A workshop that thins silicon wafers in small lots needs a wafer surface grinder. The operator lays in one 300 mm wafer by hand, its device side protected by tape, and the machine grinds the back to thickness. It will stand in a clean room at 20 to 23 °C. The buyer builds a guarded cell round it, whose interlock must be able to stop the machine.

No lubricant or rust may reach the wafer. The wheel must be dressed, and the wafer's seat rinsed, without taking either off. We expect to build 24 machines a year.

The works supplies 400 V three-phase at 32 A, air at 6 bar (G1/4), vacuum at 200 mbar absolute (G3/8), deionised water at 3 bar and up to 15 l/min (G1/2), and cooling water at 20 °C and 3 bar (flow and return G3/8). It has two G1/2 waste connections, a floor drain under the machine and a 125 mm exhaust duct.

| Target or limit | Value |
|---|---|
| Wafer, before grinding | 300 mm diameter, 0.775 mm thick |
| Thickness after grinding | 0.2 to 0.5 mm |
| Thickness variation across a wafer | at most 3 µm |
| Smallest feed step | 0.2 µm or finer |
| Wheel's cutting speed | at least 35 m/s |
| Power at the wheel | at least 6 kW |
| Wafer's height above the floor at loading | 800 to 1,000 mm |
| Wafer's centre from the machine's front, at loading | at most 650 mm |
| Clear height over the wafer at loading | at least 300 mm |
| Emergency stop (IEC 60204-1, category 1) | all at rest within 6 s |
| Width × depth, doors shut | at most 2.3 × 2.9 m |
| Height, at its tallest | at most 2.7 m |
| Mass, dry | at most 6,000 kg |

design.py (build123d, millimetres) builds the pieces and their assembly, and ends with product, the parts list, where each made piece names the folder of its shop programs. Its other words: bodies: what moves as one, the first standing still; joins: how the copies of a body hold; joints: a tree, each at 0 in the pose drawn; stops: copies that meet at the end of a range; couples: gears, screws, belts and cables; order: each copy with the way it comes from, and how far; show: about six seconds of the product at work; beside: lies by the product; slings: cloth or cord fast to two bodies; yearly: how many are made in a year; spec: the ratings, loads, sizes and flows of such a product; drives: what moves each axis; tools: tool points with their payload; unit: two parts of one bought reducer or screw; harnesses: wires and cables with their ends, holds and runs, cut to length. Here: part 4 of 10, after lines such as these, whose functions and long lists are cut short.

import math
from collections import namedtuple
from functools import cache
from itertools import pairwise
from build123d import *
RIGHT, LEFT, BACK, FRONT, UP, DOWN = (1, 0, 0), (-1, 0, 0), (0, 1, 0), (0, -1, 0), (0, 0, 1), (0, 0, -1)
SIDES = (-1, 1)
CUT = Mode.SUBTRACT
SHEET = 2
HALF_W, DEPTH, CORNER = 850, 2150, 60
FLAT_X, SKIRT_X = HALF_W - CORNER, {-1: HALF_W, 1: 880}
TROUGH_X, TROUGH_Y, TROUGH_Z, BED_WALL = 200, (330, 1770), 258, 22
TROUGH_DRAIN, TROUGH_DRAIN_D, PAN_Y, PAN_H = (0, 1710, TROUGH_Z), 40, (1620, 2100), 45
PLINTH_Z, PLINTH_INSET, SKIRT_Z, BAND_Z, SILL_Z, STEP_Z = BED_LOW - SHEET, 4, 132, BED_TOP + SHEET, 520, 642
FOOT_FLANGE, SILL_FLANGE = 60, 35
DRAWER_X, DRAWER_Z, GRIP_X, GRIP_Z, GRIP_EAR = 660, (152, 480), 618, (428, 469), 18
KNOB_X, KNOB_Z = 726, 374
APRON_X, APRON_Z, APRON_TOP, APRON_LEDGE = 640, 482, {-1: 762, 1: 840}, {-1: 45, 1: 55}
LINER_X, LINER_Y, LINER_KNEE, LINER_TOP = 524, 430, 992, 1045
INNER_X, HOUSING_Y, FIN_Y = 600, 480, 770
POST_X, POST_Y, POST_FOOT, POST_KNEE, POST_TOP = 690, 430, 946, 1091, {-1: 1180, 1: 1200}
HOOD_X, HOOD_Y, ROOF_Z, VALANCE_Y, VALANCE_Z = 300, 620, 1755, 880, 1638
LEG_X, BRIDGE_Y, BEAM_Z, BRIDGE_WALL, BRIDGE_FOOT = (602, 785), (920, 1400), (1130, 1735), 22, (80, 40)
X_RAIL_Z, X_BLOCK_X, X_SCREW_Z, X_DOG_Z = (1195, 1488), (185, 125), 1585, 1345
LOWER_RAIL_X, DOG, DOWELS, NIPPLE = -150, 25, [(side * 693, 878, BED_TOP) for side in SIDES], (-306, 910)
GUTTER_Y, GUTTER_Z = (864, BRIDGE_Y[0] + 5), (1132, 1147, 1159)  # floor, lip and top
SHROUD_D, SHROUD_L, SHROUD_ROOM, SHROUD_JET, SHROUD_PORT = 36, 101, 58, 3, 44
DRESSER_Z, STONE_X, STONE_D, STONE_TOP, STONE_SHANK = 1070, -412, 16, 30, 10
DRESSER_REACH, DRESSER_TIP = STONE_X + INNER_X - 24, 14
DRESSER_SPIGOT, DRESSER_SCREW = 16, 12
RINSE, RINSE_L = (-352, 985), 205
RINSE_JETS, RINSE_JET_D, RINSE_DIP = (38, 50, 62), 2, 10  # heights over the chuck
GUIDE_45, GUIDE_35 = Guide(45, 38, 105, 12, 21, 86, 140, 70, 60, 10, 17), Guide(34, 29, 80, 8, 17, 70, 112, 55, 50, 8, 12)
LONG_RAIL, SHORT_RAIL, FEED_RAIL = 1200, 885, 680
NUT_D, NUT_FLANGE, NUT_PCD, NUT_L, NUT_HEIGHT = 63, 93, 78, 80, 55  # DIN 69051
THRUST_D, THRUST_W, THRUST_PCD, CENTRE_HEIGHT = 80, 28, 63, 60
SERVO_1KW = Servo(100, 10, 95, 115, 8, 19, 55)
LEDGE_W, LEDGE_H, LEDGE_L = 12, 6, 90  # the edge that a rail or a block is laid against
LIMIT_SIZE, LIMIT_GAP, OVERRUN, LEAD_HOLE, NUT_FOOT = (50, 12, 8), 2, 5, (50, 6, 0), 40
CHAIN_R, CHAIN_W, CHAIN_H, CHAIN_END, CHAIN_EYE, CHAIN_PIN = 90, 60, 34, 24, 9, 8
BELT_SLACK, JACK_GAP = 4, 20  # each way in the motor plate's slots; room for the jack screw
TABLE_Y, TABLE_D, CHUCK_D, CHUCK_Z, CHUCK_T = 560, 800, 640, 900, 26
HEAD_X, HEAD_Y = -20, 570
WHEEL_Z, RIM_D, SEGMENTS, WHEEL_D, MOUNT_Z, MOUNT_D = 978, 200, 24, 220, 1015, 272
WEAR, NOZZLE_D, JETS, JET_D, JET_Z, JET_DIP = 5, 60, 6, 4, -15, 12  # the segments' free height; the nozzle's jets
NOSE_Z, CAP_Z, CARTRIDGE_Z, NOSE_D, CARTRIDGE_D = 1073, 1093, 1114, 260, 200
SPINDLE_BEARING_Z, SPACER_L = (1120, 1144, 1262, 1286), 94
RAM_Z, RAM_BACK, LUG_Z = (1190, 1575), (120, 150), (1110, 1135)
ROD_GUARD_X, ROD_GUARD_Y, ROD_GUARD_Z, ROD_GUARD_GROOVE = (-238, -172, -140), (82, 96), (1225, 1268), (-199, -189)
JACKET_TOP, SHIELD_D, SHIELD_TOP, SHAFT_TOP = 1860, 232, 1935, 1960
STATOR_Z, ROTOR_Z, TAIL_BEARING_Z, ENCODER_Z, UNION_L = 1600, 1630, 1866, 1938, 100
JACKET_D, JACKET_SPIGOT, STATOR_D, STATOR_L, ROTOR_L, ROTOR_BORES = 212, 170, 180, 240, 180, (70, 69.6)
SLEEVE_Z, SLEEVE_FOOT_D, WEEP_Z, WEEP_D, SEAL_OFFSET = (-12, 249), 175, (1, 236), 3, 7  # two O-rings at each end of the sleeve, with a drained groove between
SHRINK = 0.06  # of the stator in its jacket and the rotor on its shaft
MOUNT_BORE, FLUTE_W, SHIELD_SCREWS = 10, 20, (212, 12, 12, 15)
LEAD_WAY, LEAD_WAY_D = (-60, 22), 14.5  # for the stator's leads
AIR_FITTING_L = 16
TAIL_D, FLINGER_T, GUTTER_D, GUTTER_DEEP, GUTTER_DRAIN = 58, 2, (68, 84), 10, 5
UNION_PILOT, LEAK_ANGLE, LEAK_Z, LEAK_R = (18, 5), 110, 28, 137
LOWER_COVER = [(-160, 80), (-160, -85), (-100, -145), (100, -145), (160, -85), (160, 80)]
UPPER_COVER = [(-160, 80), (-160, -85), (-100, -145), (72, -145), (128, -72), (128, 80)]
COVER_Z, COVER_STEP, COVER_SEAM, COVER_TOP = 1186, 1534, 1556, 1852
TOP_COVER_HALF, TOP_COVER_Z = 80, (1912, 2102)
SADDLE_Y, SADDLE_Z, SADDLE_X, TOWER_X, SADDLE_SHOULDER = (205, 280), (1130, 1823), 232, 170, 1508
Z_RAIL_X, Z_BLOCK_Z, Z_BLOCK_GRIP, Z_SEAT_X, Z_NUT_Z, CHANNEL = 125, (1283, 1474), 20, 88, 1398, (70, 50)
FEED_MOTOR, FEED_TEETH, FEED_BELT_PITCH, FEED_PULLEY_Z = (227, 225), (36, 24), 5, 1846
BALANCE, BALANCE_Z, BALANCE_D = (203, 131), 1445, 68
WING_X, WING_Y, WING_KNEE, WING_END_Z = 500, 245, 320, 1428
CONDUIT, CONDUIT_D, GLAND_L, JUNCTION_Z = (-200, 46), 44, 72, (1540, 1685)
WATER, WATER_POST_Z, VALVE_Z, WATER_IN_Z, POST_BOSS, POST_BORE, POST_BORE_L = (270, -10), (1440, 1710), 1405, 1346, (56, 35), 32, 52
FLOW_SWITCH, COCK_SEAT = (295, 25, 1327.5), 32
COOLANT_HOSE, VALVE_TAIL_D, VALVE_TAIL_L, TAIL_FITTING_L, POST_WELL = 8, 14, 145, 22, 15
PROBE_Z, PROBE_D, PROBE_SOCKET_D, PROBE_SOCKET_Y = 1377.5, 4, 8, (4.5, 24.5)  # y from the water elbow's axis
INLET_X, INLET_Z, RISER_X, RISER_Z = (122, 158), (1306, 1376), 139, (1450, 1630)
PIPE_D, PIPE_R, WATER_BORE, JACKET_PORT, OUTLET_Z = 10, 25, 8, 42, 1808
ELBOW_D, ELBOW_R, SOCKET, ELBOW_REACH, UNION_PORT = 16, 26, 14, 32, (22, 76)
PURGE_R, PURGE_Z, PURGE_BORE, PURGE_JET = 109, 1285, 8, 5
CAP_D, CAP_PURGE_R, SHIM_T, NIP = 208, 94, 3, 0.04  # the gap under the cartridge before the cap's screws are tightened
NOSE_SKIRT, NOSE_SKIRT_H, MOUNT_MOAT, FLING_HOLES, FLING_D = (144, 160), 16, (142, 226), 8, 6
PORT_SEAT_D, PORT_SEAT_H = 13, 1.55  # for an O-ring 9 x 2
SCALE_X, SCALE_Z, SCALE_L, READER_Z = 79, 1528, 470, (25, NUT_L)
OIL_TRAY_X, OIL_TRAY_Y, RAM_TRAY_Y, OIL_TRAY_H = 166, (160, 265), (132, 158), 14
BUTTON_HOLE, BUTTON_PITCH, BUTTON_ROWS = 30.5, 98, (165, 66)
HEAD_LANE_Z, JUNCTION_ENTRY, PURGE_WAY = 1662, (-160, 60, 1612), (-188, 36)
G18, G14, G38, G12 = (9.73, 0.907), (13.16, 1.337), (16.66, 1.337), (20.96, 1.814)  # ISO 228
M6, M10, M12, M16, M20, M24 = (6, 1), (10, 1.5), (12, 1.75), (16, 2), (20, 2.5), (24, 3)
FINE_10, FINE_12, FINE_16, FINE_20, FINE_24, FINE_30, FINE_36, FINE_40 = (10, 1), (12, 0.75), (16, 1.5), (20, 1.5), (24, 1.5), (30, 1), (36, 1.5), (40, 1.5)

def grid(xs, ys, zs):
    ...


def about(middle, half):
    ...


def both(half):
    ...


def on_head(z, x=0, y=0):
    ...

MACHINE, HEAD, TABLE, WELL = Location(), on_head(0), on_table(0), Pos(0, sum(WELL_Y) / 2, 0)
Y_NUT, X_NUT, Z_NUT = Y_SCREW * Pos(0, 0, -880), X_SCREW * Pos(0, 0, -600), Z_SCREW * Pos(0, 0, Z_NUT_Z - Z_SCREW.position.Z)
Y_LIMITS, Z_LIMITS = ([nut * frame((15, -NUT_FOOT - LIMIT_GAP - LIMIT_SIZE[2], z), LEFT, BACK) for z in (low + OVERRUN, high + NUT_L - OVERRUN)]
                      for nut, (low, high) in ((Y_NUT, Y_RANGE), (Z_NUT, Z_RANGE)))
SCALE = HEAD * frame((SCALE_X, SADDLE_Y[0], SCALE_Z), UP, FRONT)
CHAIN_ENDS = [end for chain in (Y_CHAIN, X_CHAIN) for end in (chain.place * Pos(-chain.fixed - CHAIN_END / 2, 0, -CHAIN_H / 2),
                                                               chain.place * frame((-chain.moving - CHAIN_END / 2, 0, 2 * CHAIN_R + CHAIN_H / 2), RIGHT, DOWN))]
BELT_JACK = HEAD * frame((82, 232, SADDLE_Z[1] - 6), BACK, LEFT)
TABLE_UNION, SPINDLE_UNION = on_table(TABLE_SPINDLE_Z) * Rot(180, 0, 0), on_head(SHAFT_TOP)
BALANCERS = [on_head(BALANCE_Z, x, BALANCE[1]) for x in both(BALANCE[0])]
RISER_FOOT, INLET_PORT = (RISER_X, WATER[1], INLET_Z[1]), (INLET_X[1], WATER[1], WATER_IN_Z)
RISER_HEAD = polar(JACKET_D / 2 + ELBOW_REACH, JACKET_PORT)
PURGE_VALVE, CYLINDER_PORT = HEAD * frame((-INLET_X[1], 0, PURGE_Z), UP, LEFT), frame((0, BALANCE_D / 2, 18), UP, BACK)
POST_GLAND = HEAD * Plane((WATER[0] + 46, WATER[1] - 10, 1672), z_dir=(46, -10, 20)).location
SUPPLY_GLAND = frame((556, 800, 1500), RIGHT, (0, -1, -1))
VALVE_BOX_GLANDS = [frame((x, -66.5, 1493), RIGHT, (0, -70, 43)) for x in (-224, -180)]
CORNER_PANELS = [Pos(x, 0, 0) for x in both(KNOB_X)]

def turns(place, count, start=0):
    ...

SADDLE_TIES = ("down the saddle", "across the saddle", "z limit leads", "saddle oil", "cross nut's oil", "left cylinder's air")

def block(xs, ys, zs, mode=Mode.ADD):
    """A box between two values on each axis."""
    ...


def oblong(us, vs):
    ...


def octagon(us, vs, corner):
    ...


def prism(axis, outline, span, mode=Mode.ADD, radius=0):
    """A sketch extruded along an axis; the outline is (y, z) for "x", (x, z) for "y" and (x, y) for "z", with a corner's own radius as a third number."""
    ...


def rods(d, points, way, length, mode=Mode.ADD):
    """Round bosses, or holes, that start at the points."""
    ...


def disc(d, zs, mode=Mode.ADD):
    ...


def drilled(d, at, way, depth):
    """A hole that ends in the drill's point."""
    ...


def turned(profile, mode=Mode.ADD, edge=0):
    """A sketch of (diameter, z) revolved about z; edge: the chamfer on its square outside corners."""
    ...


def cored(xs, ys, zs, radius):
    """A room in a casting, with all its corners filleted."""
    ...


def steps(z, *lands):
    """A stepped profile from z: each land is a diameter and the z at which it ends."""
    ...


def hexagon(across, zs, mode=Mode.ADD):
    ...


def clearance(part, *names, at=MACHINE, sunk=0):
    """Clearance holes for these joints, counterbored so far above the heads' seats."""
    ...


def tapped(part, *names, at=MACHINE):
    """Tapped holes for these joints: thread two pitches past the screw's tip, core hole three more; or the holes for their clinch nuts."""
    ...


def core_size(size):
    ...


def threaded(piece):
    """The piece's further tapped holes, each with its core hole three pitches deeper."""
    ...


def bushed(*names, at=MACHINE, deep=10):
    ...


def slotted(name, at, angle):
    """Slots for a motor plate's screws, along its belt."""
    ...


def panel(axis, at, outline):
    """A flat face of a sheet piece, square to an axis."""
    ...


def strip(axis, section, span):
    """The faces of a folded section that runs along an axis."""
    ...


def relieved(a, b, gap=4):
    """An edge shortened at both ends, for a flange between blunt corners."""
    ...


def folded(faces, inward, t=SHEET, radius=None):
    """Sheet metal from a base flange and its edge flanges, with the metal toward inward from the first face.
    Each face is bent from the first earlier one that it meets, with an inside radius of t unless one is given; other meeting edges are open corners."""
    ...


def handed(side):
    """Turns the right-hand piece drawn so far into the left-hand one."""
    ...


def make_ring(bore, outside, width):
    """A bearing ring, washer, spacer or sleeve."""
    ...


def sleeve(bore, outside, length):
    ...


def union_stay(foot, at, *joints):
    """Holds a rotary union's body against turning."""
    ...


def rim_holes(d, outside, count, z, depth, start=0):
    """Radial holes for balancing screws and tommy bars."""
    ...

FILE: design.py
@cache
def make_gauge_shroud():
    """Locks the head in its bracket and shuts its window in. Air at 0.3 bar leaves with the beam, keeps the spray out and blows the spot dry"""
    with BuildPart() as part:
        turned([(SHROUD_JET, -SHROUD_L), (12, -SHROUD_L), (SHROUD_D, -SHROUD_ROOM - 6), (SHROUD_D, 0), (SHROUD_JET, 0)])
        drilled(core_size(FINE_24), (0, 0, 0), DOWN, SHROUD_ROOM)
        drilled(8, (0, 0, 0), DOWN, SHROUD_L - 10)
        threaded("Gauge shroud")
    return part.part


def rinse_jets():
    """On the pipe's axis, with z along the water."""
    return [Pos(0, 0, CHUCK_Z + high - BEAM_Z[0]) * Rot(0, 90 + RINSE_DIP, 0) for high in RINSE_JETS]


def make_rinse_pipe():
    """Plugged at its foot. With the table run back and turning, its side jets wash the wafer's seat at the edge, half way in and at the centre"""
    bore = core_size(M6)
    with BuildPart() as part:
        turned([(bore, -RINSE_L), (9, -RINSE_L), (12, 8 - RINSE_L), (12, -SOCKET - 0.5), (11, -SOCKET), (bore, -SOCKET)])
        threaded("Rinse pipe")
        for jet in rinse_jets():
            rods(RINSE_JET_D, [jet.position], Plane(jet).z_dir, 8, CUT)
    return part.part


def make_dresser_base():
    with BuildPart() as part:
        block((-INNER_X, 24 - INNER_X), (HEAD_Y - 20, 995), about(DRESSER_Z, 20))
        rods(DRESSER_SPIGOT, [(-INNER_X, HEAD_Y, DRESSER_Z)], RIGHT, 24, CUT)
        clearance(part, "dresser base", "dresser arm")
    return part.part


def make_dresser_arm():
    """A cross screw, whose hole is drilled in one jig with the stone's, holds it upright; a set screw in its end locks the stone's shank"""
    tip = DRESSER_REACH + DRESSER_TIP
    with BuildPart() as part:
        turned([(0, -22), (14, -22), *steps(-21, (DRESSER_SPIGOT - 0.03, 0), (30, 58), (44, 80), (26, 108), (36, 126), (22, 146), (30, tip - 1)), (28, tip), (0, tip)])
        rods(STONE_SHANK, [(15, 0, DRESSER_REACH)], LEFT, 30, CUT)
        rods(M6[0], [(DRESSER_SPIGOT / 2, 0, -DRESSER_SCREW)], LEFT, DRESSER_SPIGOT, CUT)
        threaded("Dresser arm")
    return part.part


def make_dressing_stone():
    """The cross slide strokes the rim over it, which wears the bond back and bares fresh diamond."""
    with BuildPart() as part:
        turned([(0, -14), *steps(-14, (STONE_SHANK - 0.04, 15), (STONE_D, STONE_TOP)), (0, STONE_TOP)])
    return part.part


def supply_block_outline():
    face, (_, y, z) = BRIDGE_Y[0], SUPPLY_GLAND.position
    return [(face, 1400), (face, z - 50), (y + 70, z - 50), (y - 18, z + 38), (y - 28, z + 28), (y + 66, z - 66), (face - 20, z - 66), (face - 20, 1400)]


def make_supply_block():
    """Reaches out under the upper rail, and holds the fixed end of the head's conduit."""
    with BuildPart() as part:
        prism("x", supply_block_outline(), about(SUPPLY_GLAND.position.X, 30), radius=5.5)
        threaded("Supply block")
        clearance(part, "supply block")
    return part.part


def make_lamp_housing():
    x, ys, zs = -550, (HOUSING_Y, 540), (LINER_TOP + 2, POST_TOP[-1] - 3)
    with BuildPart() as part:
        folded([panel("x", x, oblong(ys, zs)), panel("y", ys[0], oblong((-INNER_X, x), zs)), *[panel("z", z, oblong((-INNER_X, x), ys)) for z in zs],
                *[panel("x", -INNER_X, oblong((ys[0] + 12, ys[1]), (z, z - 22 * side))) for z, side in zip(zs, SIDES)]], LEFT)
        prism("x", oblong((496, 524), (1080, 1144)), (x - SHEET, x), CUT, 4)
        clearance(part, "lamp")
        tapped(part, "lamp housing")
    return part.part


def make_work_lamp():
    with BuildPart() as part:
        block((-22, 0), both(18), both(52))
        rods(4, grid(0, 0, both(44)), LEFT, 12, CUT)
    return part.part


def saddle_casting():
    """Runs across the bridge, and carries the downfeed's rails and screw."""
    (front, back), (low, top) = SADDLE_Y, SADDLE_Z
    half = [(SADDLE_X, low), (SADDLE_X, SADDLE_SHOULDER), (TOWER_X, SADDLE_SHOULDER), (TOWER_X, top)]
    rail_edge, block_edge = Z_RAIL_X + GUIDE_35.rail_w / 2, X_RAIL_Z[0] + GUIDE_45.block_w / 2
    with BuildPart() as part:
        prism("y", half + [(-x, z) for x, z in reversed(half)], SADDLE_Y)
        block(both(CHANNEL[0]), (front, front + CHANNEL[1]), (low, top - 48), CUT)
        block(both(CHANNEL[0]), (front - 48, front), (top - 48, top))  # boss of the thrust bearing
        block((-rail_edge - LEDGE_W, -rail_edge), (front - LEDGE_H, front), SADDLE_Z)
        block(both(SADDLE_X), (back, back + LEDGE_H), (block_edge, block_edge + LEDGE_W))  # hangs on the lower blocks
        block(both(DOG), (back, BRIDGE_Y[0] - HEAD_Y - LIMIT_SIZE[2] - LIMIT_GAP), about(X_DOG_Z, DOG))  # between the end stops
        for side in SIDES:
            cored((side * 92, side * 180), (1275, 1425), (front + 28, back + 20), 12)
            cored((side * 92, side * 150), (1650, 1750), (front + 28, back + 20), 12)
    return part.part

def make_saddle():
    front, top, jack = SADDLE_Y[0], SADDLE_Z[1], (HEAD.inverse() * BELT_JACK).position
    with BuildPart() as part:
        add(saddle_casting())
        rods(THRUST_D, [(0, front, top)], DOWN, THRUST_W, CUT)
        rods(52, [(0, front, top)], DOWN, 48, CUT)
        block((jack.X, TOWER_X), SADDLE_Y, (top - 12, top), CUT)  # seat of the motor plate
        prism("z", oblong((jack.X - JACK_GAP, jack.X), (front - 5, SADDLE_Y[1] + 20)), (top - 20, top), CUT, 5)
        for d, deep in ((14, SADDLE_Y[1] - front - CHANNEL[1]), (24, 12)):  # for the sensors' leads
            rods(d, [(HEAD.inverse() * limit * Pos(LEAD_HOLE)).position for limit in Z_LIMITS], BACK, deep, CUT)
        threaded("Saddle")
        clearance(part, "x blocks", at=HEAD, sunk=80)
        clearance(part, "x nut housing", at=HEAD, sunk=60)
        tapped(part, "z rails", "z thrust", "z upper stop", "z lower stop", "z limits", "scale", "z motor plate", "belt guard", "cylinder brackets", "left wing", "right wing",
               "chain arm", "x distributor", "oil tray", *SADDLE_TIES, at=HEAD)
    return part.part


def pan(xs, ys, zs):
    """The floor and walls of a tray, whose corners are welded."""
    return [panel("z", zs[0], oblong(xs, ys)), *[panel("x", x, oblong(ys, zs)) for x in xs], *[panel("y", y, oblong(xs, zs)) for y in ys]]


def hung_tray(ys, ear_ys, under, joint):
    top = under - SHEET
    ears = [panel("z", top, oblong((side * OIL_TRAY_X, side * (OIL_TRAY_X + 20)), ear_ys)) for side in SIDES]
    with BuildPart() as part:
        folded([*pan(both(OIL_TRAY_X), ys, (top - OIL_TRAY_H, top)), *ears], UP)
        clearance(part, joint, at=HEAD)
    return part.part


def make_oil_tray():
    """Keeps the spent grease of the downfeed's rails and screw, and the oil that bleeds from it, off the wafer"""
    return hung_tray(OIL_TRAY_Y, (SADDLE_Y[0] + 5, OIL_TRAY_Y[1] - 3), SADDLE_Z[0], "oil tray")


def make_ram_tray():
    """Goes with the ram, under its back face"""
    return hung_tray(RAM_TRAY_Y, (RAM_TRAY_Y[0] + 3, RAM_BACK[1]), LUG_Z[0], "ram tray")


def make_oil_gutter():
    """Under the cross rails and screw"""
    xs, (floor, lip, top) = about(LOWER_RAIL_X, SHORT_RAIL / 2 + 3), GUTTER_Z
    with BuildPart() as part:
        folded([*pan(xs, GUTTER_Y, (floor, lip))[:-1], panel("y", GUTTER_Y[1], oblong(xs, (floor, top)))], UP)
        clearance(part, "oil gutter")
    return part.part


def make_drip_pan():
    """Lies under the trough's drain, and is drawn out at the back"""
    with BuildPart() as part:
        folded(pan(both(TROUGH_X), PAN_Y, (0, PAN_H)), UP)
    return part.part


def make_scale():
    """A sealed housing with a slot for the reader's blade."""
    with BuildPart() as part:
        block(both(SCALE_L / 2), both(9), (0, 14))
        block(both(SCALE_L / 2 - 16), both(9), (14, 32))
        block(both(SCALE_L / 2), both(2), (22, 32), CUT)
        clearance(part, "scale", at=SCALE)
    return part.part


def make_scale_reader():
    with BuildPart() as part:
        block((-SCALE_X - 9, -65), (33, NUT_HEIGHT - 2), READER_Z)
        block(about(-SCALE_X, 1.5), (23, 33), (READER_Z[0] + 12, READER_Z[1] - 12))
        clearance(part, "scale reader", at=Z_NUT, sunk=10)
    return part.part


def make_chain_arm():
    """Takes the cross chain along over the roof"""
    end, low = (HEAD.inverse() * CHAIN_ENDS[3]).position, ROOF_Z + 3
    back, web, neck, top = SADDLE_Y[1], 122, low + 33, low + CHAIN_W
    leg = [(web, low), (web, neck), (web - 14, neck), (web - 14, top), (end.X - 14, top), (end.X - 14, low)]
    with BuildPart() as part:
        folded([*strip("z", [(TOWER_X - 2, back), (web, back), (web, end.Y - 3)], (low, neck)), panel("y", end.Y - 3, leg)], BACK, 3)
        clearance(part, "chain arm", at=HEAD)
        tapped(part, "x chain on arm", at=HEAD)
    return part.part


def make_chain_tray():
    """The cross chain glides on it, lying on its side"""
    end = CHAIN_ENDS[2].position
    with BuildPart() as part:
        folded(strip("x", [(CHAIN_ENDS[3].position.Y, ROOF_Z), (end.Y + SHEET, ROOF_Z), (end.Y + SHEET, ROOF_Z + CHAIN_W + 4)], (end.X - 16, HOOD_X - 45)), UP)
        clearance(part, "chain tray")
        tapped(part, "x chain")
    return part.part


def wing(side):
    """Shields the lower cross rail."""
    low, top, ys = SADDLE_Z[0] + 2, SADDLE_SHOULDER, (WING_Y, SADDLE_Y[1] - 2)
    outline = [(SADDLE_X, low), (WING_X, low), (WING_X, WING_END_Z), (WING_KNEE, top), (SADDLE_X, top)]
    with BuildPart() as part:
        folded([panel("y", WING_Y, outline), *strip("y", outline[3:] + outline[:3], ys), *strip("y", relieved(*outline[2:4]), ys)], BACK)
        handed(side)
        clearance(part, "left wing", "right wing", at=HEAD)
        if side < 0:
            tapped(part, "wing plate", at=HEAD)
    return part.part


def make_left_wing():
    return wing(-1)


def make_right_wing():
    return wing(1)


def make_wing_plate():
    with BuildPart() as part:
        prism("y", oblong((2 - WING_X, 38 - WING_X), (1263, 1387)), (WING_Y - 3, WING_Y), radius=3)
        clearance(part, "wing plate", at=HEAD)
    return part.part


def make_feed_motor_plate():
    """Jacked to the right in its slots to tension the belt."""
    top, edge = SADDLE_Z[1], (HEAD.inverse() * BELT_JACK).position.X
    with BuildPart() as part:
        prism("z", oblong((edge, 283), (170, SADDLE_Y[1])), (top - 12, top), radius=3)
        rods(SERVO_1KW.pilot, [(*FEED_MOTOR, top)], DOWN, 12, CUT)
        slotted("z motor plate", HEAD, 0)
        threaded("Feed motor plate")
        tapped(part, "z motor", at=HEAD)
    return part.part


def make_feed_motor_shroud():
    with BuildPart() as part:
        folded(strip("z", [(TOWER_X + 2, 168), (285, 168), (285, SADDLE_Y[1])], (1723, SADDLE_Z[1] - 12)), BACK)
    return part.part


def make_belt_guard():
    xs, ys, zs = (-60, 285), (166, SADDLE_Y[1] + SHEET), (SADDLE_Z[1] + 1, 1899)
    with BuildPart() as part:
        folded([panel("z", zs[1], oblong(xs, ys)), *[panel("x", x, oblong(ys, zs)) for x in xs],
                panel("y", ys[0], oblong(xs, zs)), panel("y", ys[1], oblong(xs, (1793, zs[1])))], DOWN)
        clearance(part, "belt guard", at=HEAD)
    return part.part


@cache
def make_cylinder_bracket():
    back = SADDLE_Y[0] - BALANCE[1]
    with BuildPart() as part:
        prism("x", [(-30, 0), (back, 0), (back, -126), (back - 20, -126), (back - 20, -20), (-30, -20)], both(28))
        fillet(part.edges().sort_by_distance((0, back - 20, -20))[0], 10)
        threaded("Cylinder bracket")
        clearance(part, "cylinder brackets", at=BALANCERS[0])
    return part.part


@cache
def make_balance_cylinder():
    """At 5.7 bar the pair carries 3.2 of the head's 3.4 kN, so that it stays put without its belt."""
    with BuildPart() as part:
        turned([*steps(-20, (36, 0), (BALANCE_D, 35), (BALANCE_D - 2, 395), (BALANCE_D, 428)), (0, 428), (0, 412), (20.1, 412), (20.1, -20)])
        rods(G18[0], [CYLINDER_PORT.position], FRONT, 9, CUT)  # air under the piston lifts the ram
        rods(5, grid(0, 0, (18, 404)), BACK, BALANCE_D / 2, CUT)  # the top breathes
    return part.part


@cache
def make_balance_rod():
    seat = LUG_Z[1] - BALANCE_Z
    with BuildPart() as part:
        turned([(0, seat - 44), *steps(seat - 44, (16, seat), (20, 120)), (0, 120)])
    return part.part


# ---------------------------------------------------------------- ram and spindle

def inside_cover(plan):
    """The outline that a head cover is screwed to, clear of its bends."""
    (left, back), (_, left_knee), (left_nose, front), (right_nose, _), (right, right_knee), _ = plan
    return [(left + SHEET, back - 3), (left + SHEET, left_knee + 4), (left_nose + 4, front + SHEET), (right_nose - 4, front + SHEET), (right - SHEET, right_knee + 4),
            (right - SHEET, back - 3)]


def ram_casting():
    """A barrel for the spindle cartridge on a plate for the guide blocks, with lugs for the balance cylinders."""
    (low, top), edge = RAM_Z, Z_RAIL_X - GUIDE_35.block_w / 2
    with BuildPart() as part:
        disc(236, RAM_Z)
        block(both(75), (0, RAM_BACK[0]), RAM_Z)
        block(both(165), RAM_BACK, (LUG_Z[0], COVER_SEAM - 6))
        block((-edge, LEDGE_W - edge), (RAM_BACK[1], RAM_BACK[1] + LEDGE_H), (low, COVER_SEAM - 6))
        for zs in ((low, low + 30), (COVER_STEP - 24, COVER_STEP)):
            prism("z", inside_cover(LOWER_COVER), zs)
        prism("z", inside_cover(UPPER_COVER), (COVER_STEP, top))
        disc(256, (low, low + 30))
        disc(250, (top - 30, top))
        block((60, INLET_X[0]), (-32, 77), (INLET_Z[0] - 4, 1385))  # pads for the water's inlet and bracket, and for the purge valve
        block((60, INLET_X[1]), (44, 77), (1310, 1385))
        rods(30, [(-INLET_X[1], 0, PURGE_Z)], RIGHT, 45)
        block(ROD_GUARD_X[::2], (ROD_GUARD_Y[0], RAM_BACK[1]), LUG_Z)
        block(ROD_GUARD_X[::2], ROD_GUARD_Y, (LUG_Z[0], ROD_GUARD_Z[0]))
        block(ROD_GUARD_X[:2], ROD_GUARD_Y, ROD_GUARD_Z)
        block(ROD_GUARD_GROOVE, about(ROD_GUARD_Y[0], 4), (LUG_Z[0], ROD_GUARD_Z[1]), CUT)
        block((140, 226), (108, RAM_BACK[1]), LUG_Z)
        disc(NOSE_D + 6, (LUG_Z[0], low), CUT)
        prism("y", oblong(both(62), (Z_NUT_Z, Z_NUT_Z + NUT_L)), (-130, 0), CUT, 10)  # window to the nut housing's screws
        for side in SIDES:  # and to the oil lines and the scale's lead
            prism("y", oblong((side * 76, side * 130), (1335, 1400)), (RAM_BACK[0], RAM_BACK[1] + LEDGE_H), CUT, 12)
    return part.part


def block_screw_seat(z):
    return oblong((RAM_BACK[0] - 20, RAM_BACK[1] - Z_BLOCK_GRIP), about(z, 41))


def make_ram():
    low, top = RAM_Z
    with BuildPart() as part:
        add(ram_casting())
        disc(CARTRIDGE_D, RAM_Z, CUT)
        rods(16.5, grid(both(BALANCE[0]), BALANCE[1], LUG_Z[0]), UP, LUG_Z[1] - LUG_Z[0], CUT)
        # The purge air goes down to an O-ring on the cartridge's flange
        drilled(core_size(G18), (-INLET_X[1], 0, PURGE_Z), RIGHT, INLET_X[1] - PURGE_R + 4.5)
        rods(PURGE_BORE, [(-PURGE_R, 0, low)], UP, PURGE_Z - low, CUT)
        rods(PORT_SEAT_D, [(-PURGE_R, 0, low)], UP, PORT_SEAT_H, CUT)
        rods(7, [(x, ROD_GUARD_Y[0], z) for x, z in ((-229, 1124), (-223, 1140), (-177, 1122))], BACK, 8, CUT)
        threaded("Ram")
        for side in SIDES:  # seats of the guide blocks' screws
            for z in Z_BLOCK_Z:
                prism("x", block_screw_seat(z), (side * Z_SEAT_X, side * 170), CUT, 8)
        clearance(part, "z blocks", at=HEAD)
        clearance(part, "z nut housing", at=HEAD, sunk=60)
        tapped(part, "cartridge", "jacket", "lower cover", "lower cover side", "upper cover left", "upper cover right", "water bracket", "inlet block", "z distributor", "ram oil",
               "ram tray", at=HEAD)
    return part.part


def purge_slant():
    """The purge air's hole leans outward through the cartridge's flange."""
    return Vector(CAP_PURGE_R - PURGE_R, 0, RAM_Z[0] - CARTRIDGE_Z).normalized()


def make_cartridge():
    at, flange, top = on_head(CARTRIDGE_Z), RAM_Z[0] - CARTRIDGE_Z, RAM_Z[1] - CARTRIDGE_Z
    with BuildPart() as part:
        turned([(NOSE_D - 3, 0), (NOSE_D, 1.5), (NOSE_D, flange), *steps(flange, (CARTRIDGE_D - 0.03, top - 1), (JACKET_SPIGOT - 0.03, top + 8)),
                *steps(top + 8, (138, SPINDLE_BEARING_Z[3] + 24 - CARTRIDGE_Z), (150, 0))], edge=1)
        rods(PURGE_JET + 1, [Vector(-CAP_PURGE_R, 0, 0) - purge_slant()], purge_slant(), flange + 4, CUT)
        rim_holes(10, NOSE_D, 4, 45, 12, -7)
        clearance(part, "cartridge", at=at, sunk=15)
        tapped(part, "nose cap", at=at)
    return part.part


def make_spindle_shaft():
    """Bored through for the water; M100 x 2 for the bearings' locknut, M40 x 1.5 for the encoder's"""
    lands = [(59.98, NOSE_Z), (120, SPINDLE_BEARING_Z[0]), (100, SPINDLE_BEARING_Z[3] + 47), (90, ROTOR_Z), (ROTOR_BORES[0] + SHRINK, ROTOR_Z + ROTOR_L / 2),
             (ROTOR_BORES[1] + SHRINK, ROTOR_Z + ROTOR_L), (69, TAIL_BEARING_Z), (60, TAIL_BEARING_Z + 20), (TAIL_D, ENCODER_Z - FLINGER_T), (40, SHAFT_TOP)]
    top = SHAFT_TOP - NOSE_Z
    with BuildPart() as part:
        turned([(0, -10), *steps(-10, *[(d, z - NOSE_Z) for d, z in lands]), (0, top)], edge=1)
        for d, relief, end in ((100, 97, SPINDLE_BEARING_Z[3] + 24), (40, 37.7, ENCODER_Z + 12)):
            turned(oblong((relief, d), (end - 4 - NOSE_Z, end - NOSE_Z)), CUT)
        disc(core_size(FINE_16), (-10, top), CUT)
        disc(UNION_PILOT[0], (top - UNION_PILOT[1], top), CUT)
        threaded("Spindle shaft")
        tapped(part, "wheel mount", at=on_head(NOSE_Z))
    return part.part


def make_spindle_rotor():
    """Shrunk on a stepped seat. Oil pumped in at its M6 port floats it off unharmed when the bearings are renewed"""
    (lower, upper), room = ROTOR_BORES, about(ROTOR_L / 2, 10)
    with BuildPart() as part:
        turned([(110, ROTOR_L), (110, 0), *steps(0, (lower, room[0]), (78, room[1]), (upper, ROTOR_L))])
        rods(3, [(39, 0, ROTOR_L)], DOWN, ROTOR_L / 2, CUT)
        rods(M6[0], [(39, 0, ROTOR_L)], DOWN, 10, CUT)
    return part.part


def make_inner_spacer():
    return sleeve(100.1, 116, SPACER_L)


def make_outer_spacer():
    return sleeve(134, 149.9, SPACER_L)


def make_bearing_shim():
    """Ground at fitting to the measured bore and stack, so that the nose cap nips the outer rings"""
    return make_ring(134, 149.5, SHIM_T)


def make_nose_cap():
    """Clamps the outer rings, and closes round the shaft with an air-purged gap; its skirt hangs over the wheel mount's collar.

    It lies inside the cartridge's screws, so the spindle is fitted as a closed unit"""
    seat = CARTRIDGE_Z - CAP_Z
    with BuildPart() as part:
        turned(steps(0, (NOSE_SKIRT[0], -NOSE_SKIRT_H), (NOSE_SKIRT[1], 0), (CAP_D, seat - NIP), (149.9, SPINDLE_BEARING_Z[0] - SHIM_T - CAP_Z), (134, seat), (121, 0)), edge=0.5)
        turned(oblong((121, 127), (7, 13)), CUT)  # the air spreads round this groove
        rods(PURGE_JET, [(-CAP_D / 2, 0, 10)], RIGHT, CAP_D / 2 - 60, CUT)
        rods(PURGE_JET - 1, [(-CAP_PURGE_R, 0, seat)], DOWN, seat - 10, CUT)
        rods(PORT_SEAT_D, [(-CAP_PURGE_R, 0, seat)], DOWN, PORT_SEAT_H, CUT)
        threaded("Nose cap")
        clearance(part, "nose cap", at=on_head(CAP_Z), sunk=8)
    return part.part


def make_wheel_mount():
    """Its collar rises inside the nose cap's skirt as a labyrinth; what passes its outer lip is flung out at the floor."""
    at, high, lip = on_head(MOUNT_Z), NOSE_Z - MOUNT_Z, CARTRIDGE_Z - 1 - MOUNT_Z
    with BuildPart() as part:
        turned([(0, -6), (119.97, -6), (119.97, 0), (MOUNT_D - 4, 0), (MOUNT_D, 2), (MOUNT_D, high - 3), (MOUNT_D - 6, high), (246, high), (246, high + 19),
                (236, high + 19), (236, lip),
                *steps(lip, (MOUNT_MOAT[1], CAP_Z - 1 - MOUNT_Z), (121, high), (60, high - 10.2), (26, high - 12.4)), (0, high - 12.4)], edge=0.5)
        turned(oblong(MOUNT_MOAT, (high, lip)), CUT)
        rim_holes(FLING_D, 246, FLING_HOLES, high + FLING_D / 2 + 0.2, 12)
        disc(MOUNT_BORE, (0, high), CUT)
        threaded("Wheel mount")
        rim_holes(10, MOUNT_D, 4, 20, 14, -17)
        clearance(part, "wheel mount", at=at, sunk=25)
        tapped(part, "wheel", at=at)
    return part.part


def make_wheel_body():
    """A cup with a slot for the segments."""
    rim = WHEEL_Z + WEAR - MOUNT_Z
    with BuildPart() as part:
        turned([(120, 0), (WHEEL_D, 0), (WHEEL_D, -20), (RIM_D + 10, rim), (RIM_D - 10, rim), (RIM_D - 20, -20), (120, -20)], edge=0.5)
        turned(oblong(about(RIM_D, 4.1), (rim, rim + 3)), CUT)
        clearance(part, "wheel", at=on_head(MOUNT_Z), sunk=10)
    return part.part


def make_diamond_rim():
    """Slots for the water part it into segments; its root is glued into the wheel's body."""
    with BuildPart() as part:
        turned(oblong(about(RIM_D, 4), (0, WEAR + 3)))
        with BuildSketch(), PolarLocations(RIM_D / 2, SEGMENTS):
            Rectangle(8, 5)
        extrude(amount=WEAR, mode=CUT)
    return part.part


def nozzle_jets():
    """Their mouths, with z along the water."""
    return [turn * Pos(NOZZLE_D / 2, 0, JET_Z) * Rot(0, 90 + JET_DIP, 0) for turn in turns(MACHINE, JETS)]


def make_nozzle():
    """Its jets dip under the wheel's hub on to the segments. Its tip stays 2 behind the wheel body's rim, clear of the wafer when the segments are worn away"""
    tip = WHEEL_Z + WEAR + 2 - (MOUNT_Z - 6)
    with BuildPart() as part:
        turned([(0, tip), (10, tip), (14, tip + 3), (NOZZLE_D, tip + 5), (NOZZLE_D, 0), *steps(0, (13.6, 3), (16, 12.8)), (13.6, 14), (8, 14), (8, -13), (0, -13)])  # M16 x 1.5
        for jet in nozzle_jets():
            rods(JET_D, [(jet * Pos(0, 0, 1)).position], -Plane(jet).z_dir, 29, CUT)
    return part.part


def make_motor_jacket():
    """The chiller's water enters at the stator's foot and leaves at its head.

    The bore steps down on a cone, so the lower O-rings pass both ports without touching; what passes an inner ring weeps out at the front"""
    at, high, seat = on_head(RAM_Z[1]), JACKET_TOP - RAM_Z[1], STATOR_Z - RAM_Z[1]
    with BuildPart() as part:
        turned([*steps(0, (250, 15), (JACKET_D, high - 26), (SHIELD_D, high)), (STATOR_D + 2, high), *steps(high - 3, (STATOR_D, seat + 21)),
                *steps(seat + 13, (SLEEVE_FOOT_D, seat + SLEEVE_Z[0]), (JACKET_SPIGOT, 0))], edge=1)
        rods(WEEP_D, grid(0, -SHIELD_D / 2, [seat + z for z in WEEP_Z]), BACK, 32, CUT)
        threaded("Motor jacket")
        clearance(part, "jacket", at=at)
        tapped(part, "end shield", at=at)
    return part.part


def make_stator():
    """Shrunk into the warmed jacket, which takes its torque. The ribs of its cooling sleeve are notched on alternate sides, so that the water winds its way up."""
    channels, width, rib, root, outside = 6, 29, 6, STATOR_D - 10, STATOR_D + SHRINK
    with BuildPart() as part:
        turned(steps(SLEEVE_Z[0], (SLEEVE_FOOT_D - 0.1, 24), (outside, SLEEVE_Z[1]), (160, STATOR_L), (124, STATOR_L - 30), (111, 30), (124, 0), (160, SLEEVE_Z[0])))
        for d, weep in zip((SLEEVE_FOOT_D, STATOR_D), WEEP_Z):
            turned(oblong((d - 3, outside), about(weep, 2)), CUT)
            for z in about(weep, SEAL_OFFSET):
                turned(oblong((d - 4.8, outside), about(z, 2)), CUT)
        for k in range(channels):
            low, side = 18 + k * (width + rib), SIDES[k % 2]
            turned(oblong((root, outside), (low, low + width)), CUT)
            if k:
                block((-side * root / 2, -side * STATOR_D), both(40), (low - rib, low), CUT)
    return part.part


def make_inlet_block():
    """Turns the water up into the riser, so that it touches no iron"""
    with BuildPart() as part:
        block(INLET_X, about(WATER[1], 18), INLET_Z)
        rods(WATER_BORE + 2, [INLET_PORT], LEFT, INLET_X[1] - RISER_X + 5, CUT)
        rods(WATER_BORE, [RISER_FOOT], DOWN, INLET_Z[1] - WATER_IN_Z, CUT)
        threaded("Inlet block")
        clearance(part, "inlet block", at=HEAD, sunk=20)
    return part.part


def bent_pipe(corners, d, wall, radius):
    """Bent in the XZ plane, from the origin."""
    with BuildPart() as part:
        with BuildLine(Plane.XZ) as way:
            FilletPolyline(*corners, radius=radius)
        with BuildSketch():
            Circle(d / 2)
            Circle(d / 2 - wall, mode=CUT)
        sweep(path=way.wire())
    return part.part


def riser_corners():
    across, foot = math.dist(RISER_FOOT[:2], RISER_HEAD), INLET_Z[1] + SOCKET
    return [(0, 0), (0, RISER_Z[0] - foot), (across, RISER_Z[0] - foot), (across, RISER_Z[1] - SOCKET - foot)]


def make_riser_pipe():
    return bent_pipe(riser_corners(), PIPE_D, 1, PIPE_R)


def make_purge_valve():
    with BuildPart() as part:
        disc(G18[0], (-8, 0))
        hexagon(14, (0, 10))
        block(both(12), both(12), (10, 42))
        rods(22, [(12, 0, 26)], RIGHT, 34)  # coil
        turned([(0, -8), *steps(-8, (PURGE_JET, 33), (G18[0], 42)), (0, 42)], CUT)
    return part.part


def make_end_shield():
    at, high = on_head(JACKET_TOP), SHIELD_TOP - JACKET_TOP
    with BuildPart() as part:
        turned([*steps(-6, (STATOR_D - 0.03, 0), (SHIELD_D, 40), (180, 51), (2 * (TOP_COVER_HALF - SHEET) - 0.1, high)),
                *steps(high, (TAIL_D + 1, 30), (86, 24.5), (95, -6))], edge=0.5)
        turned(oblong(GUTTER_D, (high - GUTTER_DEEP, high)), CUT)
        rim_holes(GUTTER_DRAIN, 2 * (TOP_COVER_HALF - SHEET), 1, high - GUTTER_DEEP + GUTTER_DRAIN / 2 + 0.1, 38, 45)  # drains the gutter under the flinger
        rods(LEAD_WAY_D, [(*LEAD_WAY, high)], DOWN, high + 6, CUT)
        threaded("End shield")
        pcd, count, floor, start = SHIELD_SCREWS
        with BuildSketch(Plane.XY.offset(floor)), PolarLocations(pcd / 2 + 10, count, start):  # the screws stand in open flutes
            SlotCenterToCenter(20, FLUTE_W)
        extrude(amount=high, mode=CUT)
        clearance(part, "end shield", at=at)
        tapped(part, "bearing retainer", "encoder head", "spindle stay", "top cover", at=at)
    return part.part


def make_flinger():
    """Clamped under the encoder's ring; its skirt runs free round the end shield's collar, and throws what drips from the union into the gutter"""
    with BuildPart() as part:
        turned(steps(0, (GUTTER_D[0] + 2, -7), (GUTTER_D[1] - 5, FLINGER_T), (40.03, 0)))
    return part.part


def make_bearing_retainer():
    """Leaves the top bearing room to float as the shaft warms"""
    with BuildPart() as part:
        turned([(86, 0), *steps(0, (130, 4), (94.9, 15.5)), (86, 15.5)], edge=0.5)
        rods(LEAD_WAY_D + 6, [(*LEAD_WAY, 0)], UP, 4, CUT)
        clearance(part, "bearing retainer", at=on_head(JACKET_TOP - 10))
    return part.part


def make_encoder_head():
    with BuildPart() as part:
        block(both(18), (-60, -40.5), (0, 18))
        clearance(part, "encoder head", at=on_head(SHIELD_TOP))
    return part.part


def make_spindle_stay():
    return union_stay(SHIELD_TOP - SHAFT_TOP, SPINDLE_UNION, "spindle stay", "spindle union")


# ---------------------------------------------------------------- head covers and fittings

def make_lower_head_cover():
    """Its right shoulder ends below the seam."""
    (left, front), (right, _) = LOWER_COVER[2:4]
    step, top = UPPER_COVER[3][0], COVER_SEAM - 1
    face = panel("y", front, [(left, COVER_Z), (right, COVER_Z), (right, COVER_STEP), (step, COVER_STEP), (step, top), (left, top)])
    with BuildPart() as part:
        folded([face, *strip("z", LOWER_COVER[2::-1], (COVER_Z, top)), *strip("z", LOWER_COVER[3:], (COVER_Z, COVER_STEP))], BACK)
        rods(24, [(0, front, 1283)], BACK, SHEET, CUT)
        rods(5.5, [(left - 41, front + 39, 1420)], (1, 1, 0), 5, CUT)
        rods(34, [INLET_PORT], RIGHT, SHEET, CUT)
        rods(20, [(-INLET_X[1], 0, PURGE_Z)], LEFT, SHEET, CUT)
        clearance(part, "lower cover", "lower cover side", "water bracket", at=HEAD)
        tapped(part, "inspection plate", "valve box", at=HEAD)
    return part.part


def make_inspection_plate():
    with BuildPart() as part:
        prism("y", oblong(both(42), about(1283, 27)), (-148, -145), radius=6)
        clearance(part, "inspection plate", at=HEAD)
    return part.part


def upper_cover_back():
    (left, y), (right, _) = UPPER_COVER[0], UPPER_COVER[-1]
    return [(right, y), (right, y + 18), (right - 45, 152), (left + 45, 152), (left, y + 18), (left, y)]


def make_upper_head_cover():
    with BuildPart() as part:
        folded(strip("z", UPPER_COVER, (COVER_SEAM + 1, COVER_TOP - SHEET)), RIGHT)
        prism("x", oblong((30, 100), about(HEAD_LANE_Z - 4, 22)), about(UPPER_COVER[-1][0], SHEET), CUT, 10)  # for the cables
        bushed("junction box", at=HEAD)
        clearance(part, "upper cover left", "upper cover right", at=HEAD)
        tapped(part, "junction box", at=HEAD)
    return part.part


def make_head_cover_back():
    with BuildPart() as part:
        folded(strip("z", upper_cover_back(), (COVER_SEAM + 1, COVER_TOP - SHEET)), LEFT)
    return part.part


def make_head_cover_top():
    with BuildPart() as part:
        prism("z", UPPER_COVER[1:-1] + upper_cover_back()[1:-1], (COVER_TOP - SHEET, COVER_TOP), radius=4)
        disc(SHIELD_D + 3, (COVER_TOP - SHEET, COVER_TOP), CUT)
        bushed("leak hose", "wheel water", at=HEAD)
    return part.part


def make_motor_cover():
    """Over the encoder and the rotary union."""
    half, (low, top) = TOP_COVER_HALF, TOP_COVER_Z
    with BuildPart() as part:
        prism("z", octagon(both(half), both(half), 10), (0, top - low))
        chamfer(part.edges().group_by(Axis.Z)[-1], 8)
        prism("z", octagon(both(half - SHEET), both(half - SHEET), 10), (0, top - low - 10), CUT)
        block(both(half - 12), both(half - 12), (0, top - low - 3), CUT)
        rods(CONDUIT_D + 1, [(-half, CONDUIT[1], 2057 - low)], RIGHT, 4, CUT)
        prism("y", oblong(about(half / math.tan(math.radians(LEAK_ANGLE)), 6), (-10, SHAFT_TOP + LEAK_Z + 8 - low)), (half - 4, half), CUT, 5)  # for the leak hose
        prism("y", oblong(both(9), (-10, SHAFT_TOP + UNION_PORT[1] + 10 - low)), (half - 4, half), CUT, 8)  # for the wheel's water
        clearance(part, "top cover", at=on_head(low))
    return part.part


def make_valve_box():
    """Over the air purge's valve, on the left of the head."""
    outline, xs = [(52, 1258), (-88, 1258), (-88, 1458), (-45, 1528), (52, 1528)], (-243, -160)
    with BuildPart() as part:
        folded([panel("x", xs[0], outline), *strip("x", outline[:3], xs), *strip("x", relieved(*outline[2:4]), xs), *strip("x", outline[3:], xs),
                *strip("z", [(xs[0], 52), (xs[1] - SHEET, 52), (xs[1] - SHEET, 79)], (1258, 1528))], RIGHT)
        for gland in VALVE_BOX_GLANDS:
            rods(12, [gland.position], -Plane(gland).z_dir, 4, CUT)  # M12 x 0.75
        bushed("valve box", at=HEAD)
        clearance(part, "valve box", at=HEAD)
    return part.part


@cache
def make_air_fitting():
    with BuildPart() as part:
        turned([(6, -6), *steps(-6, (12, AIR_FITTING_L)), (6, AIR_FITTING_L)])
        hexagon(16, (0, 7))
        disc(6, (0, 7), CUT)
    return part.part


def make_junction_box():
    low, top = JUNCTION_Z
    with BuildPart() as part:
        prism("x", oblong((10, 94), JUNCTION_Z), (-238, -160), radius=5)
        prism("x", octagon((15, 89), (low + 6, top - 10), 12), (-238, -165), CUT, 10)
        threaded("Junction box")
        bushed("junction box", at=HEAD, deep=7)
        rods(14, [(*PURGE_WAY, low)], UP, 8, CUT)
        clearance(part, "junction box", "head terminals", at=HEAD)
        tapped(part, "junction lid", at=HEAD)
    return part.part


def head_terminal_ways(face):
    """Four for the spindle motor and eight for its encoder and thermistor, on the side or on the top."""
    rows = [(7, 9 * (k - 1.5)) for k in range(4)] + [(-7, 5 * (k - 3.5)) for k in range(8)]
    return [(14, y - 29, across) if face == RIGHT else (across, y - 29, 20) for across, y in rows]


def make_head_terminals():
    with BuildPart() as part:
        block(both(14), (-52, 0), both(20))
        for face in (RIGHT, UP):
            rods(3.5, head_terminal_ways(face), -Vector(face), 5, CUT)
        rods(4, grid(0, 0, both(12)), FRONT, 9, CUT)
    return part.part


def make_junction_lid():
    with BuildPart() as part:
        prism("x", oblong((10, 94), JUNCTION_Z), (-240, -238), radius=5)
        clearance(part, "junction lid", at=HEAD)
    return part.part


@cache
def make_conduit_gland():
    with BuildPart() as part:
        hexagon(52, (0, 12))
        turned([(0, -8), *steps(-8, (40, 0), (50, 60), (54, GLAND_L)), (0, GLAND_L)])  # M40 x 1.5
        turned([(0, -8), *steps(-8, (34, 20), (CONDUIT_D, 25), (CONDUIT_D - 4, 28.5), (CONDUIT_D, GLAND_L)), (0, GLAND_L)], CUT)  # the locking ring sits behind the first rib
    return part.part


def conduit_path():
    """From the junction box up and over into the motor cover."""
    with BuildLine(Plane.XZ) as way:
        rise = Line((0, 0), (0, 167))
        sweep_out = JernArc(rise @ 1, rise % 1, 280, -30)
        elbow = JernArc(sweep_out @ 1, sweep_out % 1, 90, -60)
        Line(elbow @ 1, elbow @ 1 + Vector(12, 0))
    return way.wire()


def make_motor_conduit():
    """Corrugated."""
    path = conduit_path()
    with BuildPart() as part:
        with BuildSketch():
            Circle(CONDUIT_D / 2 - 2.5)
            Circle(17, mode=CUT)
        sweep(path=path)
        count = int(path.length // 9)
        add([Plane(path @ (k / count), z_dir=path % (k / count)).location * make_ring(37, CONDUIT_D, 5) for k in range(count)])
    return part.part


def make_water_bracket():
    low, top = 1264, WATER_POST_Z[1]
    face = panel("y", 25, [(160, 1300), (240, 1300), (240, low), (335, low), (335, 1392), (WATER[0] + 32, 1430), (WATER[0] + 32, top), (175, top), (175, COVER_STEP), (160, COVER_STEP)])
    with BuildPart() as part:
        folded([face, panel("x", 160, oblong((25, 78), (1300, COVER_STEP)))], BACK, 4)
        prism("y", oblong((WATER[0] - 42, WATER[0] + 20), (1585, 1684)), (25, 29), CUT, 10)  # for the cables and to the hose's fitting
        rods(20, [FLOW_SWITCH], BACK, 4, CUT)
        clearance(part, "water bracket", "water post", "flow switch", at=HEAD)
        tapped(part, "behind the post", "flow switch lead", at=HEAD)
    return part.part


def make_flow_switch():
    """Its gland closes on a socket in the water elbow, through which its probe stands in the stream"""
    pipe = Vector(*WATER, PROBE_Z) - Vector(FLOW_SWITCH)
    floor = pipe + (0, PROBE_SOCKET_Y[1], 0)
    with BuildPart() as part:
        prism("y", oblong(both(36), both(61)), (-18, 0), radius=4)
        block(about(14, 0.5), (-18, -17), both(61), CUT)
        rods(5, grid((-28, 6), -18, -52), BACK, 2, CUT)
        rods(14, [(pipe.X, 0, pipe.Z)], FRONT, 21)
        rods(PROBE_SOCKET_D, [floor], FRONT, 20, CUT)
        rods(PROBE_D, [floor], FRONT, PROBE_SOCKET_Y[1] - 1)
        rods(5, grid(0, 0, both(42.5)), FRONT, 10, CUT)
    return part.part


def make_probe_socket():
    return make_ring(PROBE_D + 1, PROBE_SOCKET_D, PROBE_SOCKET_Y[1] - PROBE_SOCKET_Y[0])


def make_water_post():
    """Takes the conduit from the bridge: the hose turns down inside it to the hand valve, and the cables leave by its open back."""
    at, high = on_head(WATER_POST_Z[0], *WATER), WATER_POST_Z[1] - WATER_POST_Z[0]
    inlet, (stem, head, neck) = Plane(at.inverse() * POST_GLAND), post_plans()
    with BuildPart() as part:
        prism("z", stem, (0, neck))
        prism("z", head, (neck, high), radius=4)
        rods(POST_BOSS[0], [inlet.origin], -inlet.z_dir, POST_BOSS[1])
        rods(POST_BORE, [inlet.origin], -inlet.z_dir, POST_BORE_L, CUT)
        prism("y", post_chamber(), (-16, 35), CUT, 6)
        drilled(16, (0, 0, 0), UP, high - 120)
        threaded("Water post")
        tapped(part, "water post", at=at)
    return part.part


def post_chamber():
    high = WATER_POST_Z[1] - WATER_POST_Z[0]
    half = [(POST_WELL, high - 135), (POST_WELL, high - 82), (24, high - 73), (24, high - 22)]
    return half + [(-x, z) for x, z in reversed(half)]


def post_plans():
    """Of the water post's stem and head, and the height at which they meet."""
    return octagon(both(30), (-27, 35), 12), oblong(both(32), (-30, 35)), WATER_POST_Z[1] - WATER_POST_Z[0] - 82


def make_valve_body():
    with BuildPart() as part:
        hexagon(50, both(11))
        turned([(0, -22), *steps(-22, (26, 11), (34, 35), (20, 47)), (0, 47)])
        turned([(0, -22), *steps(-22, (16, -8), (12, 20), (WATER_BORE, COCK_SEAT), (VALVE_TAIL_D + 0.1, 47)), (0, 47)], CUT)
        rods(18.06, [(-10.1, 0, 2)], RIGHT, 20.2, CUT)
        rods(10.06, [(10, 0, 2)], RIGHT, 30, CUT)
    return part.part


def make_valve_tail():
    """Soldered into the cock, it brings the inlet up to the post's chamber, where fingers reach the hose's fitting"""
    with BuildPart() as part:
        turned(oblong((core_size(FINE_10), VALVE_TAIL_D), (0, VALVE_TAIL_L)))
        threaded("Valve tail")
    return part.part


def make_tail_fitting():
    with BuildPart() as part:
        turned(steps(-7, (FINE_10[0], 0), (VALVE_TAIL_D, TAIL_FITTING_L), (COOLANT_HOSE, 5), (6, -7)))
    return part.part

def make_valve_wheel():
    with BuildPart() as part:
        rods(18, [(-10, 0, 0)], RIGHT, 20)  # plug
        rods(10, [(10, 0, 0)], RIGHT, 50)
        rods(32, [(60, 0, 0)], RIGHT, 9)
        fillet(part.edges().filter_by(GeomType.CIRCLE).group_by(SortBy.RADIUS)[-1], 3)
        disc(10, both(10), CUT)
    return part.part


def elbow_corners():
    drop = VALVE_Z - 8 - WATER_IN_Z
    return [(0, 0), (0, -drop), (INLET_X[1] + SOCKET - WATER[0], -drop)]


def make_water_elbow():
    """From the valve down and into the head."""
    pipe = bent_pipe(elbow_corners(), ELBOW_D, 2, ELBOW_R)
    with BuildPart() as part:
        add(pipe)
        rods(PROBE_SOCKET_D, [(0, 0, PROBE_Z - VALVE_Z + 8)], BACK, ELBOW_D, CUT)
    return part.part


# ---------------------------------------------------------------- base covers

def side_plinth(side):
    x, inset = HALF_W - PLINTH_INSET, PLINTH_INSET
    zs, front, back = (PLINTH_Z, SKIRT_Z - 1), (x, CORNER + 2), (x, DEPTH - CORNER - 2)
    with BuildPart() as part:
        folded([*strip("z", [back, front, (FLAT_X - 2, inset), (DRAWER_X + 2, inset)], zs), *strip("z", [back, (FLAT_X - 2, DEPTH - inset), (DRAWER_X + 2, DEPTH - inset)], zs),
                panel("z", PLINTH_Z, oblong((x - 42, x), (front[1], back[1])))], LEFT)
        handed(side)
        clearance(part, "side plinths")
    return part.part


def make_left_plinth():
    return side_plinth(-1)


def make_right_plinth():
    return side_plinth(1)


def end_plinth(top):
    with BuildPart() as part:
        folded(strip("x", [(0, top), (0, PLINTH_Z), (46, PLINTH_Z)], both(DRAWER_X)), BACK)
        clearance(part, "end plinths")
    return part.part


def make_front_plinth():
    return end_plinth(DRAWER_Z[0] - 2)


def make_rear_plinth():
    return end_plinth(SKIRT_Z - 1)


def front_corner(side):
    """In plan; the right side stands out further, under its wider housing."""
    return [(SKIRT_X[side], CORNER), *([(SKIRT_X[side] - CORNER, 0), (FLAT_X + 1, 0)] if side > 0 else [(FLAT_X + 2, 2)])]


def rear_corner(side):
    return [(x, DEPTH - y) for x, y in front_corner(side)]


def side_skirt(side):
    zs, front, back = (SKIRT_Z, BAND_Z), front_corner(side), rear_corner(side)
    with BuildPart() as part:
        folded([*strip("z", back[:1] + front, zs), *strip("z", back, zs),
                panel("z", BAND_Z, oblong((HALF_W - FOOT_FLANGE + 2, SKIRT_X[side]), (CORNER, DEPTH - CORNER)))], LEFT)
        handed(side)
        clearance(part, "side bands", "front bands")
    return part.part


def make_left_skirt():
    return side_skirt(-1)


def make_right_skirt():
    return side_skirt(1)


def make_rear_skirt():
    with BuildPart() as part:
        folded(strip("x", [(DEPTH, SKIRT_Z), (DEPTH, BAND_Z), (DEPTH - FOOT_FLANGE, BAND_Z)], both(FLAT_X)), FRONT)
        clearance(part, "rear band")
    return part.part


@cache
def make_corner_panel():
    with BuildPart() as part:
        folded(strip("x", [(0, SKIRT_Z), (0, BAND_Z), (120, BAND_Z)], both(FLAT_X - KNOB_X)), BACK)
        rods(BUTTON_HOLE, [(0, 0, KNOB_Z)], BACK, SHEET, CUT)
        clearance(part, "left corner panel", at=CORNER_PANELS[0])
    return part.part


def band_section(side, ys):
    """The band's side, with a flange on the bed and a sill for the housing."""
    x = SKIRT_X[side]
    return [panel("x", x, oblong(ys, (BAND_Z, SILL_Z))), panel("z", BAND_Z, oblong((HALF_W - FOOT_FLANGE + 2, x), ys)), panel("z", SILL_Z, oblong((HALF_W - SILL_FLANGE, x), ys))]


def side_band(side):
    with BuildPart() as part:
        folded([*band_section(side, (HOUSING_Y + 1, DEPTH - CORNER)), *strip("z", rear_corner(side), (BAND_Z, SILL_Z))], LEFT)
        handed(side)
        clearance(part, "side bands")
        tapped(part, *(("left housing",) if side < 0 else ("right housing", "sill")))
    return part.part


def make_left_band():
    return side_band(-1)


def make_right_band():
    return side_band(1)


def make_left_front_band():
    with BuildPart() as part:
        folded([*band_section(-1, (CORNER, HOUSING_Y - 1)), *strip("z", [(HALF_W, CORNER), (FLAT_X, 0), (APRON_X + 1, 0)], (BAND_Z, SILL_Z - 2))], LEFT)
        handed(-1)
        clearance(part, "front bands")
        tapped(part, "steps")
    return part.part
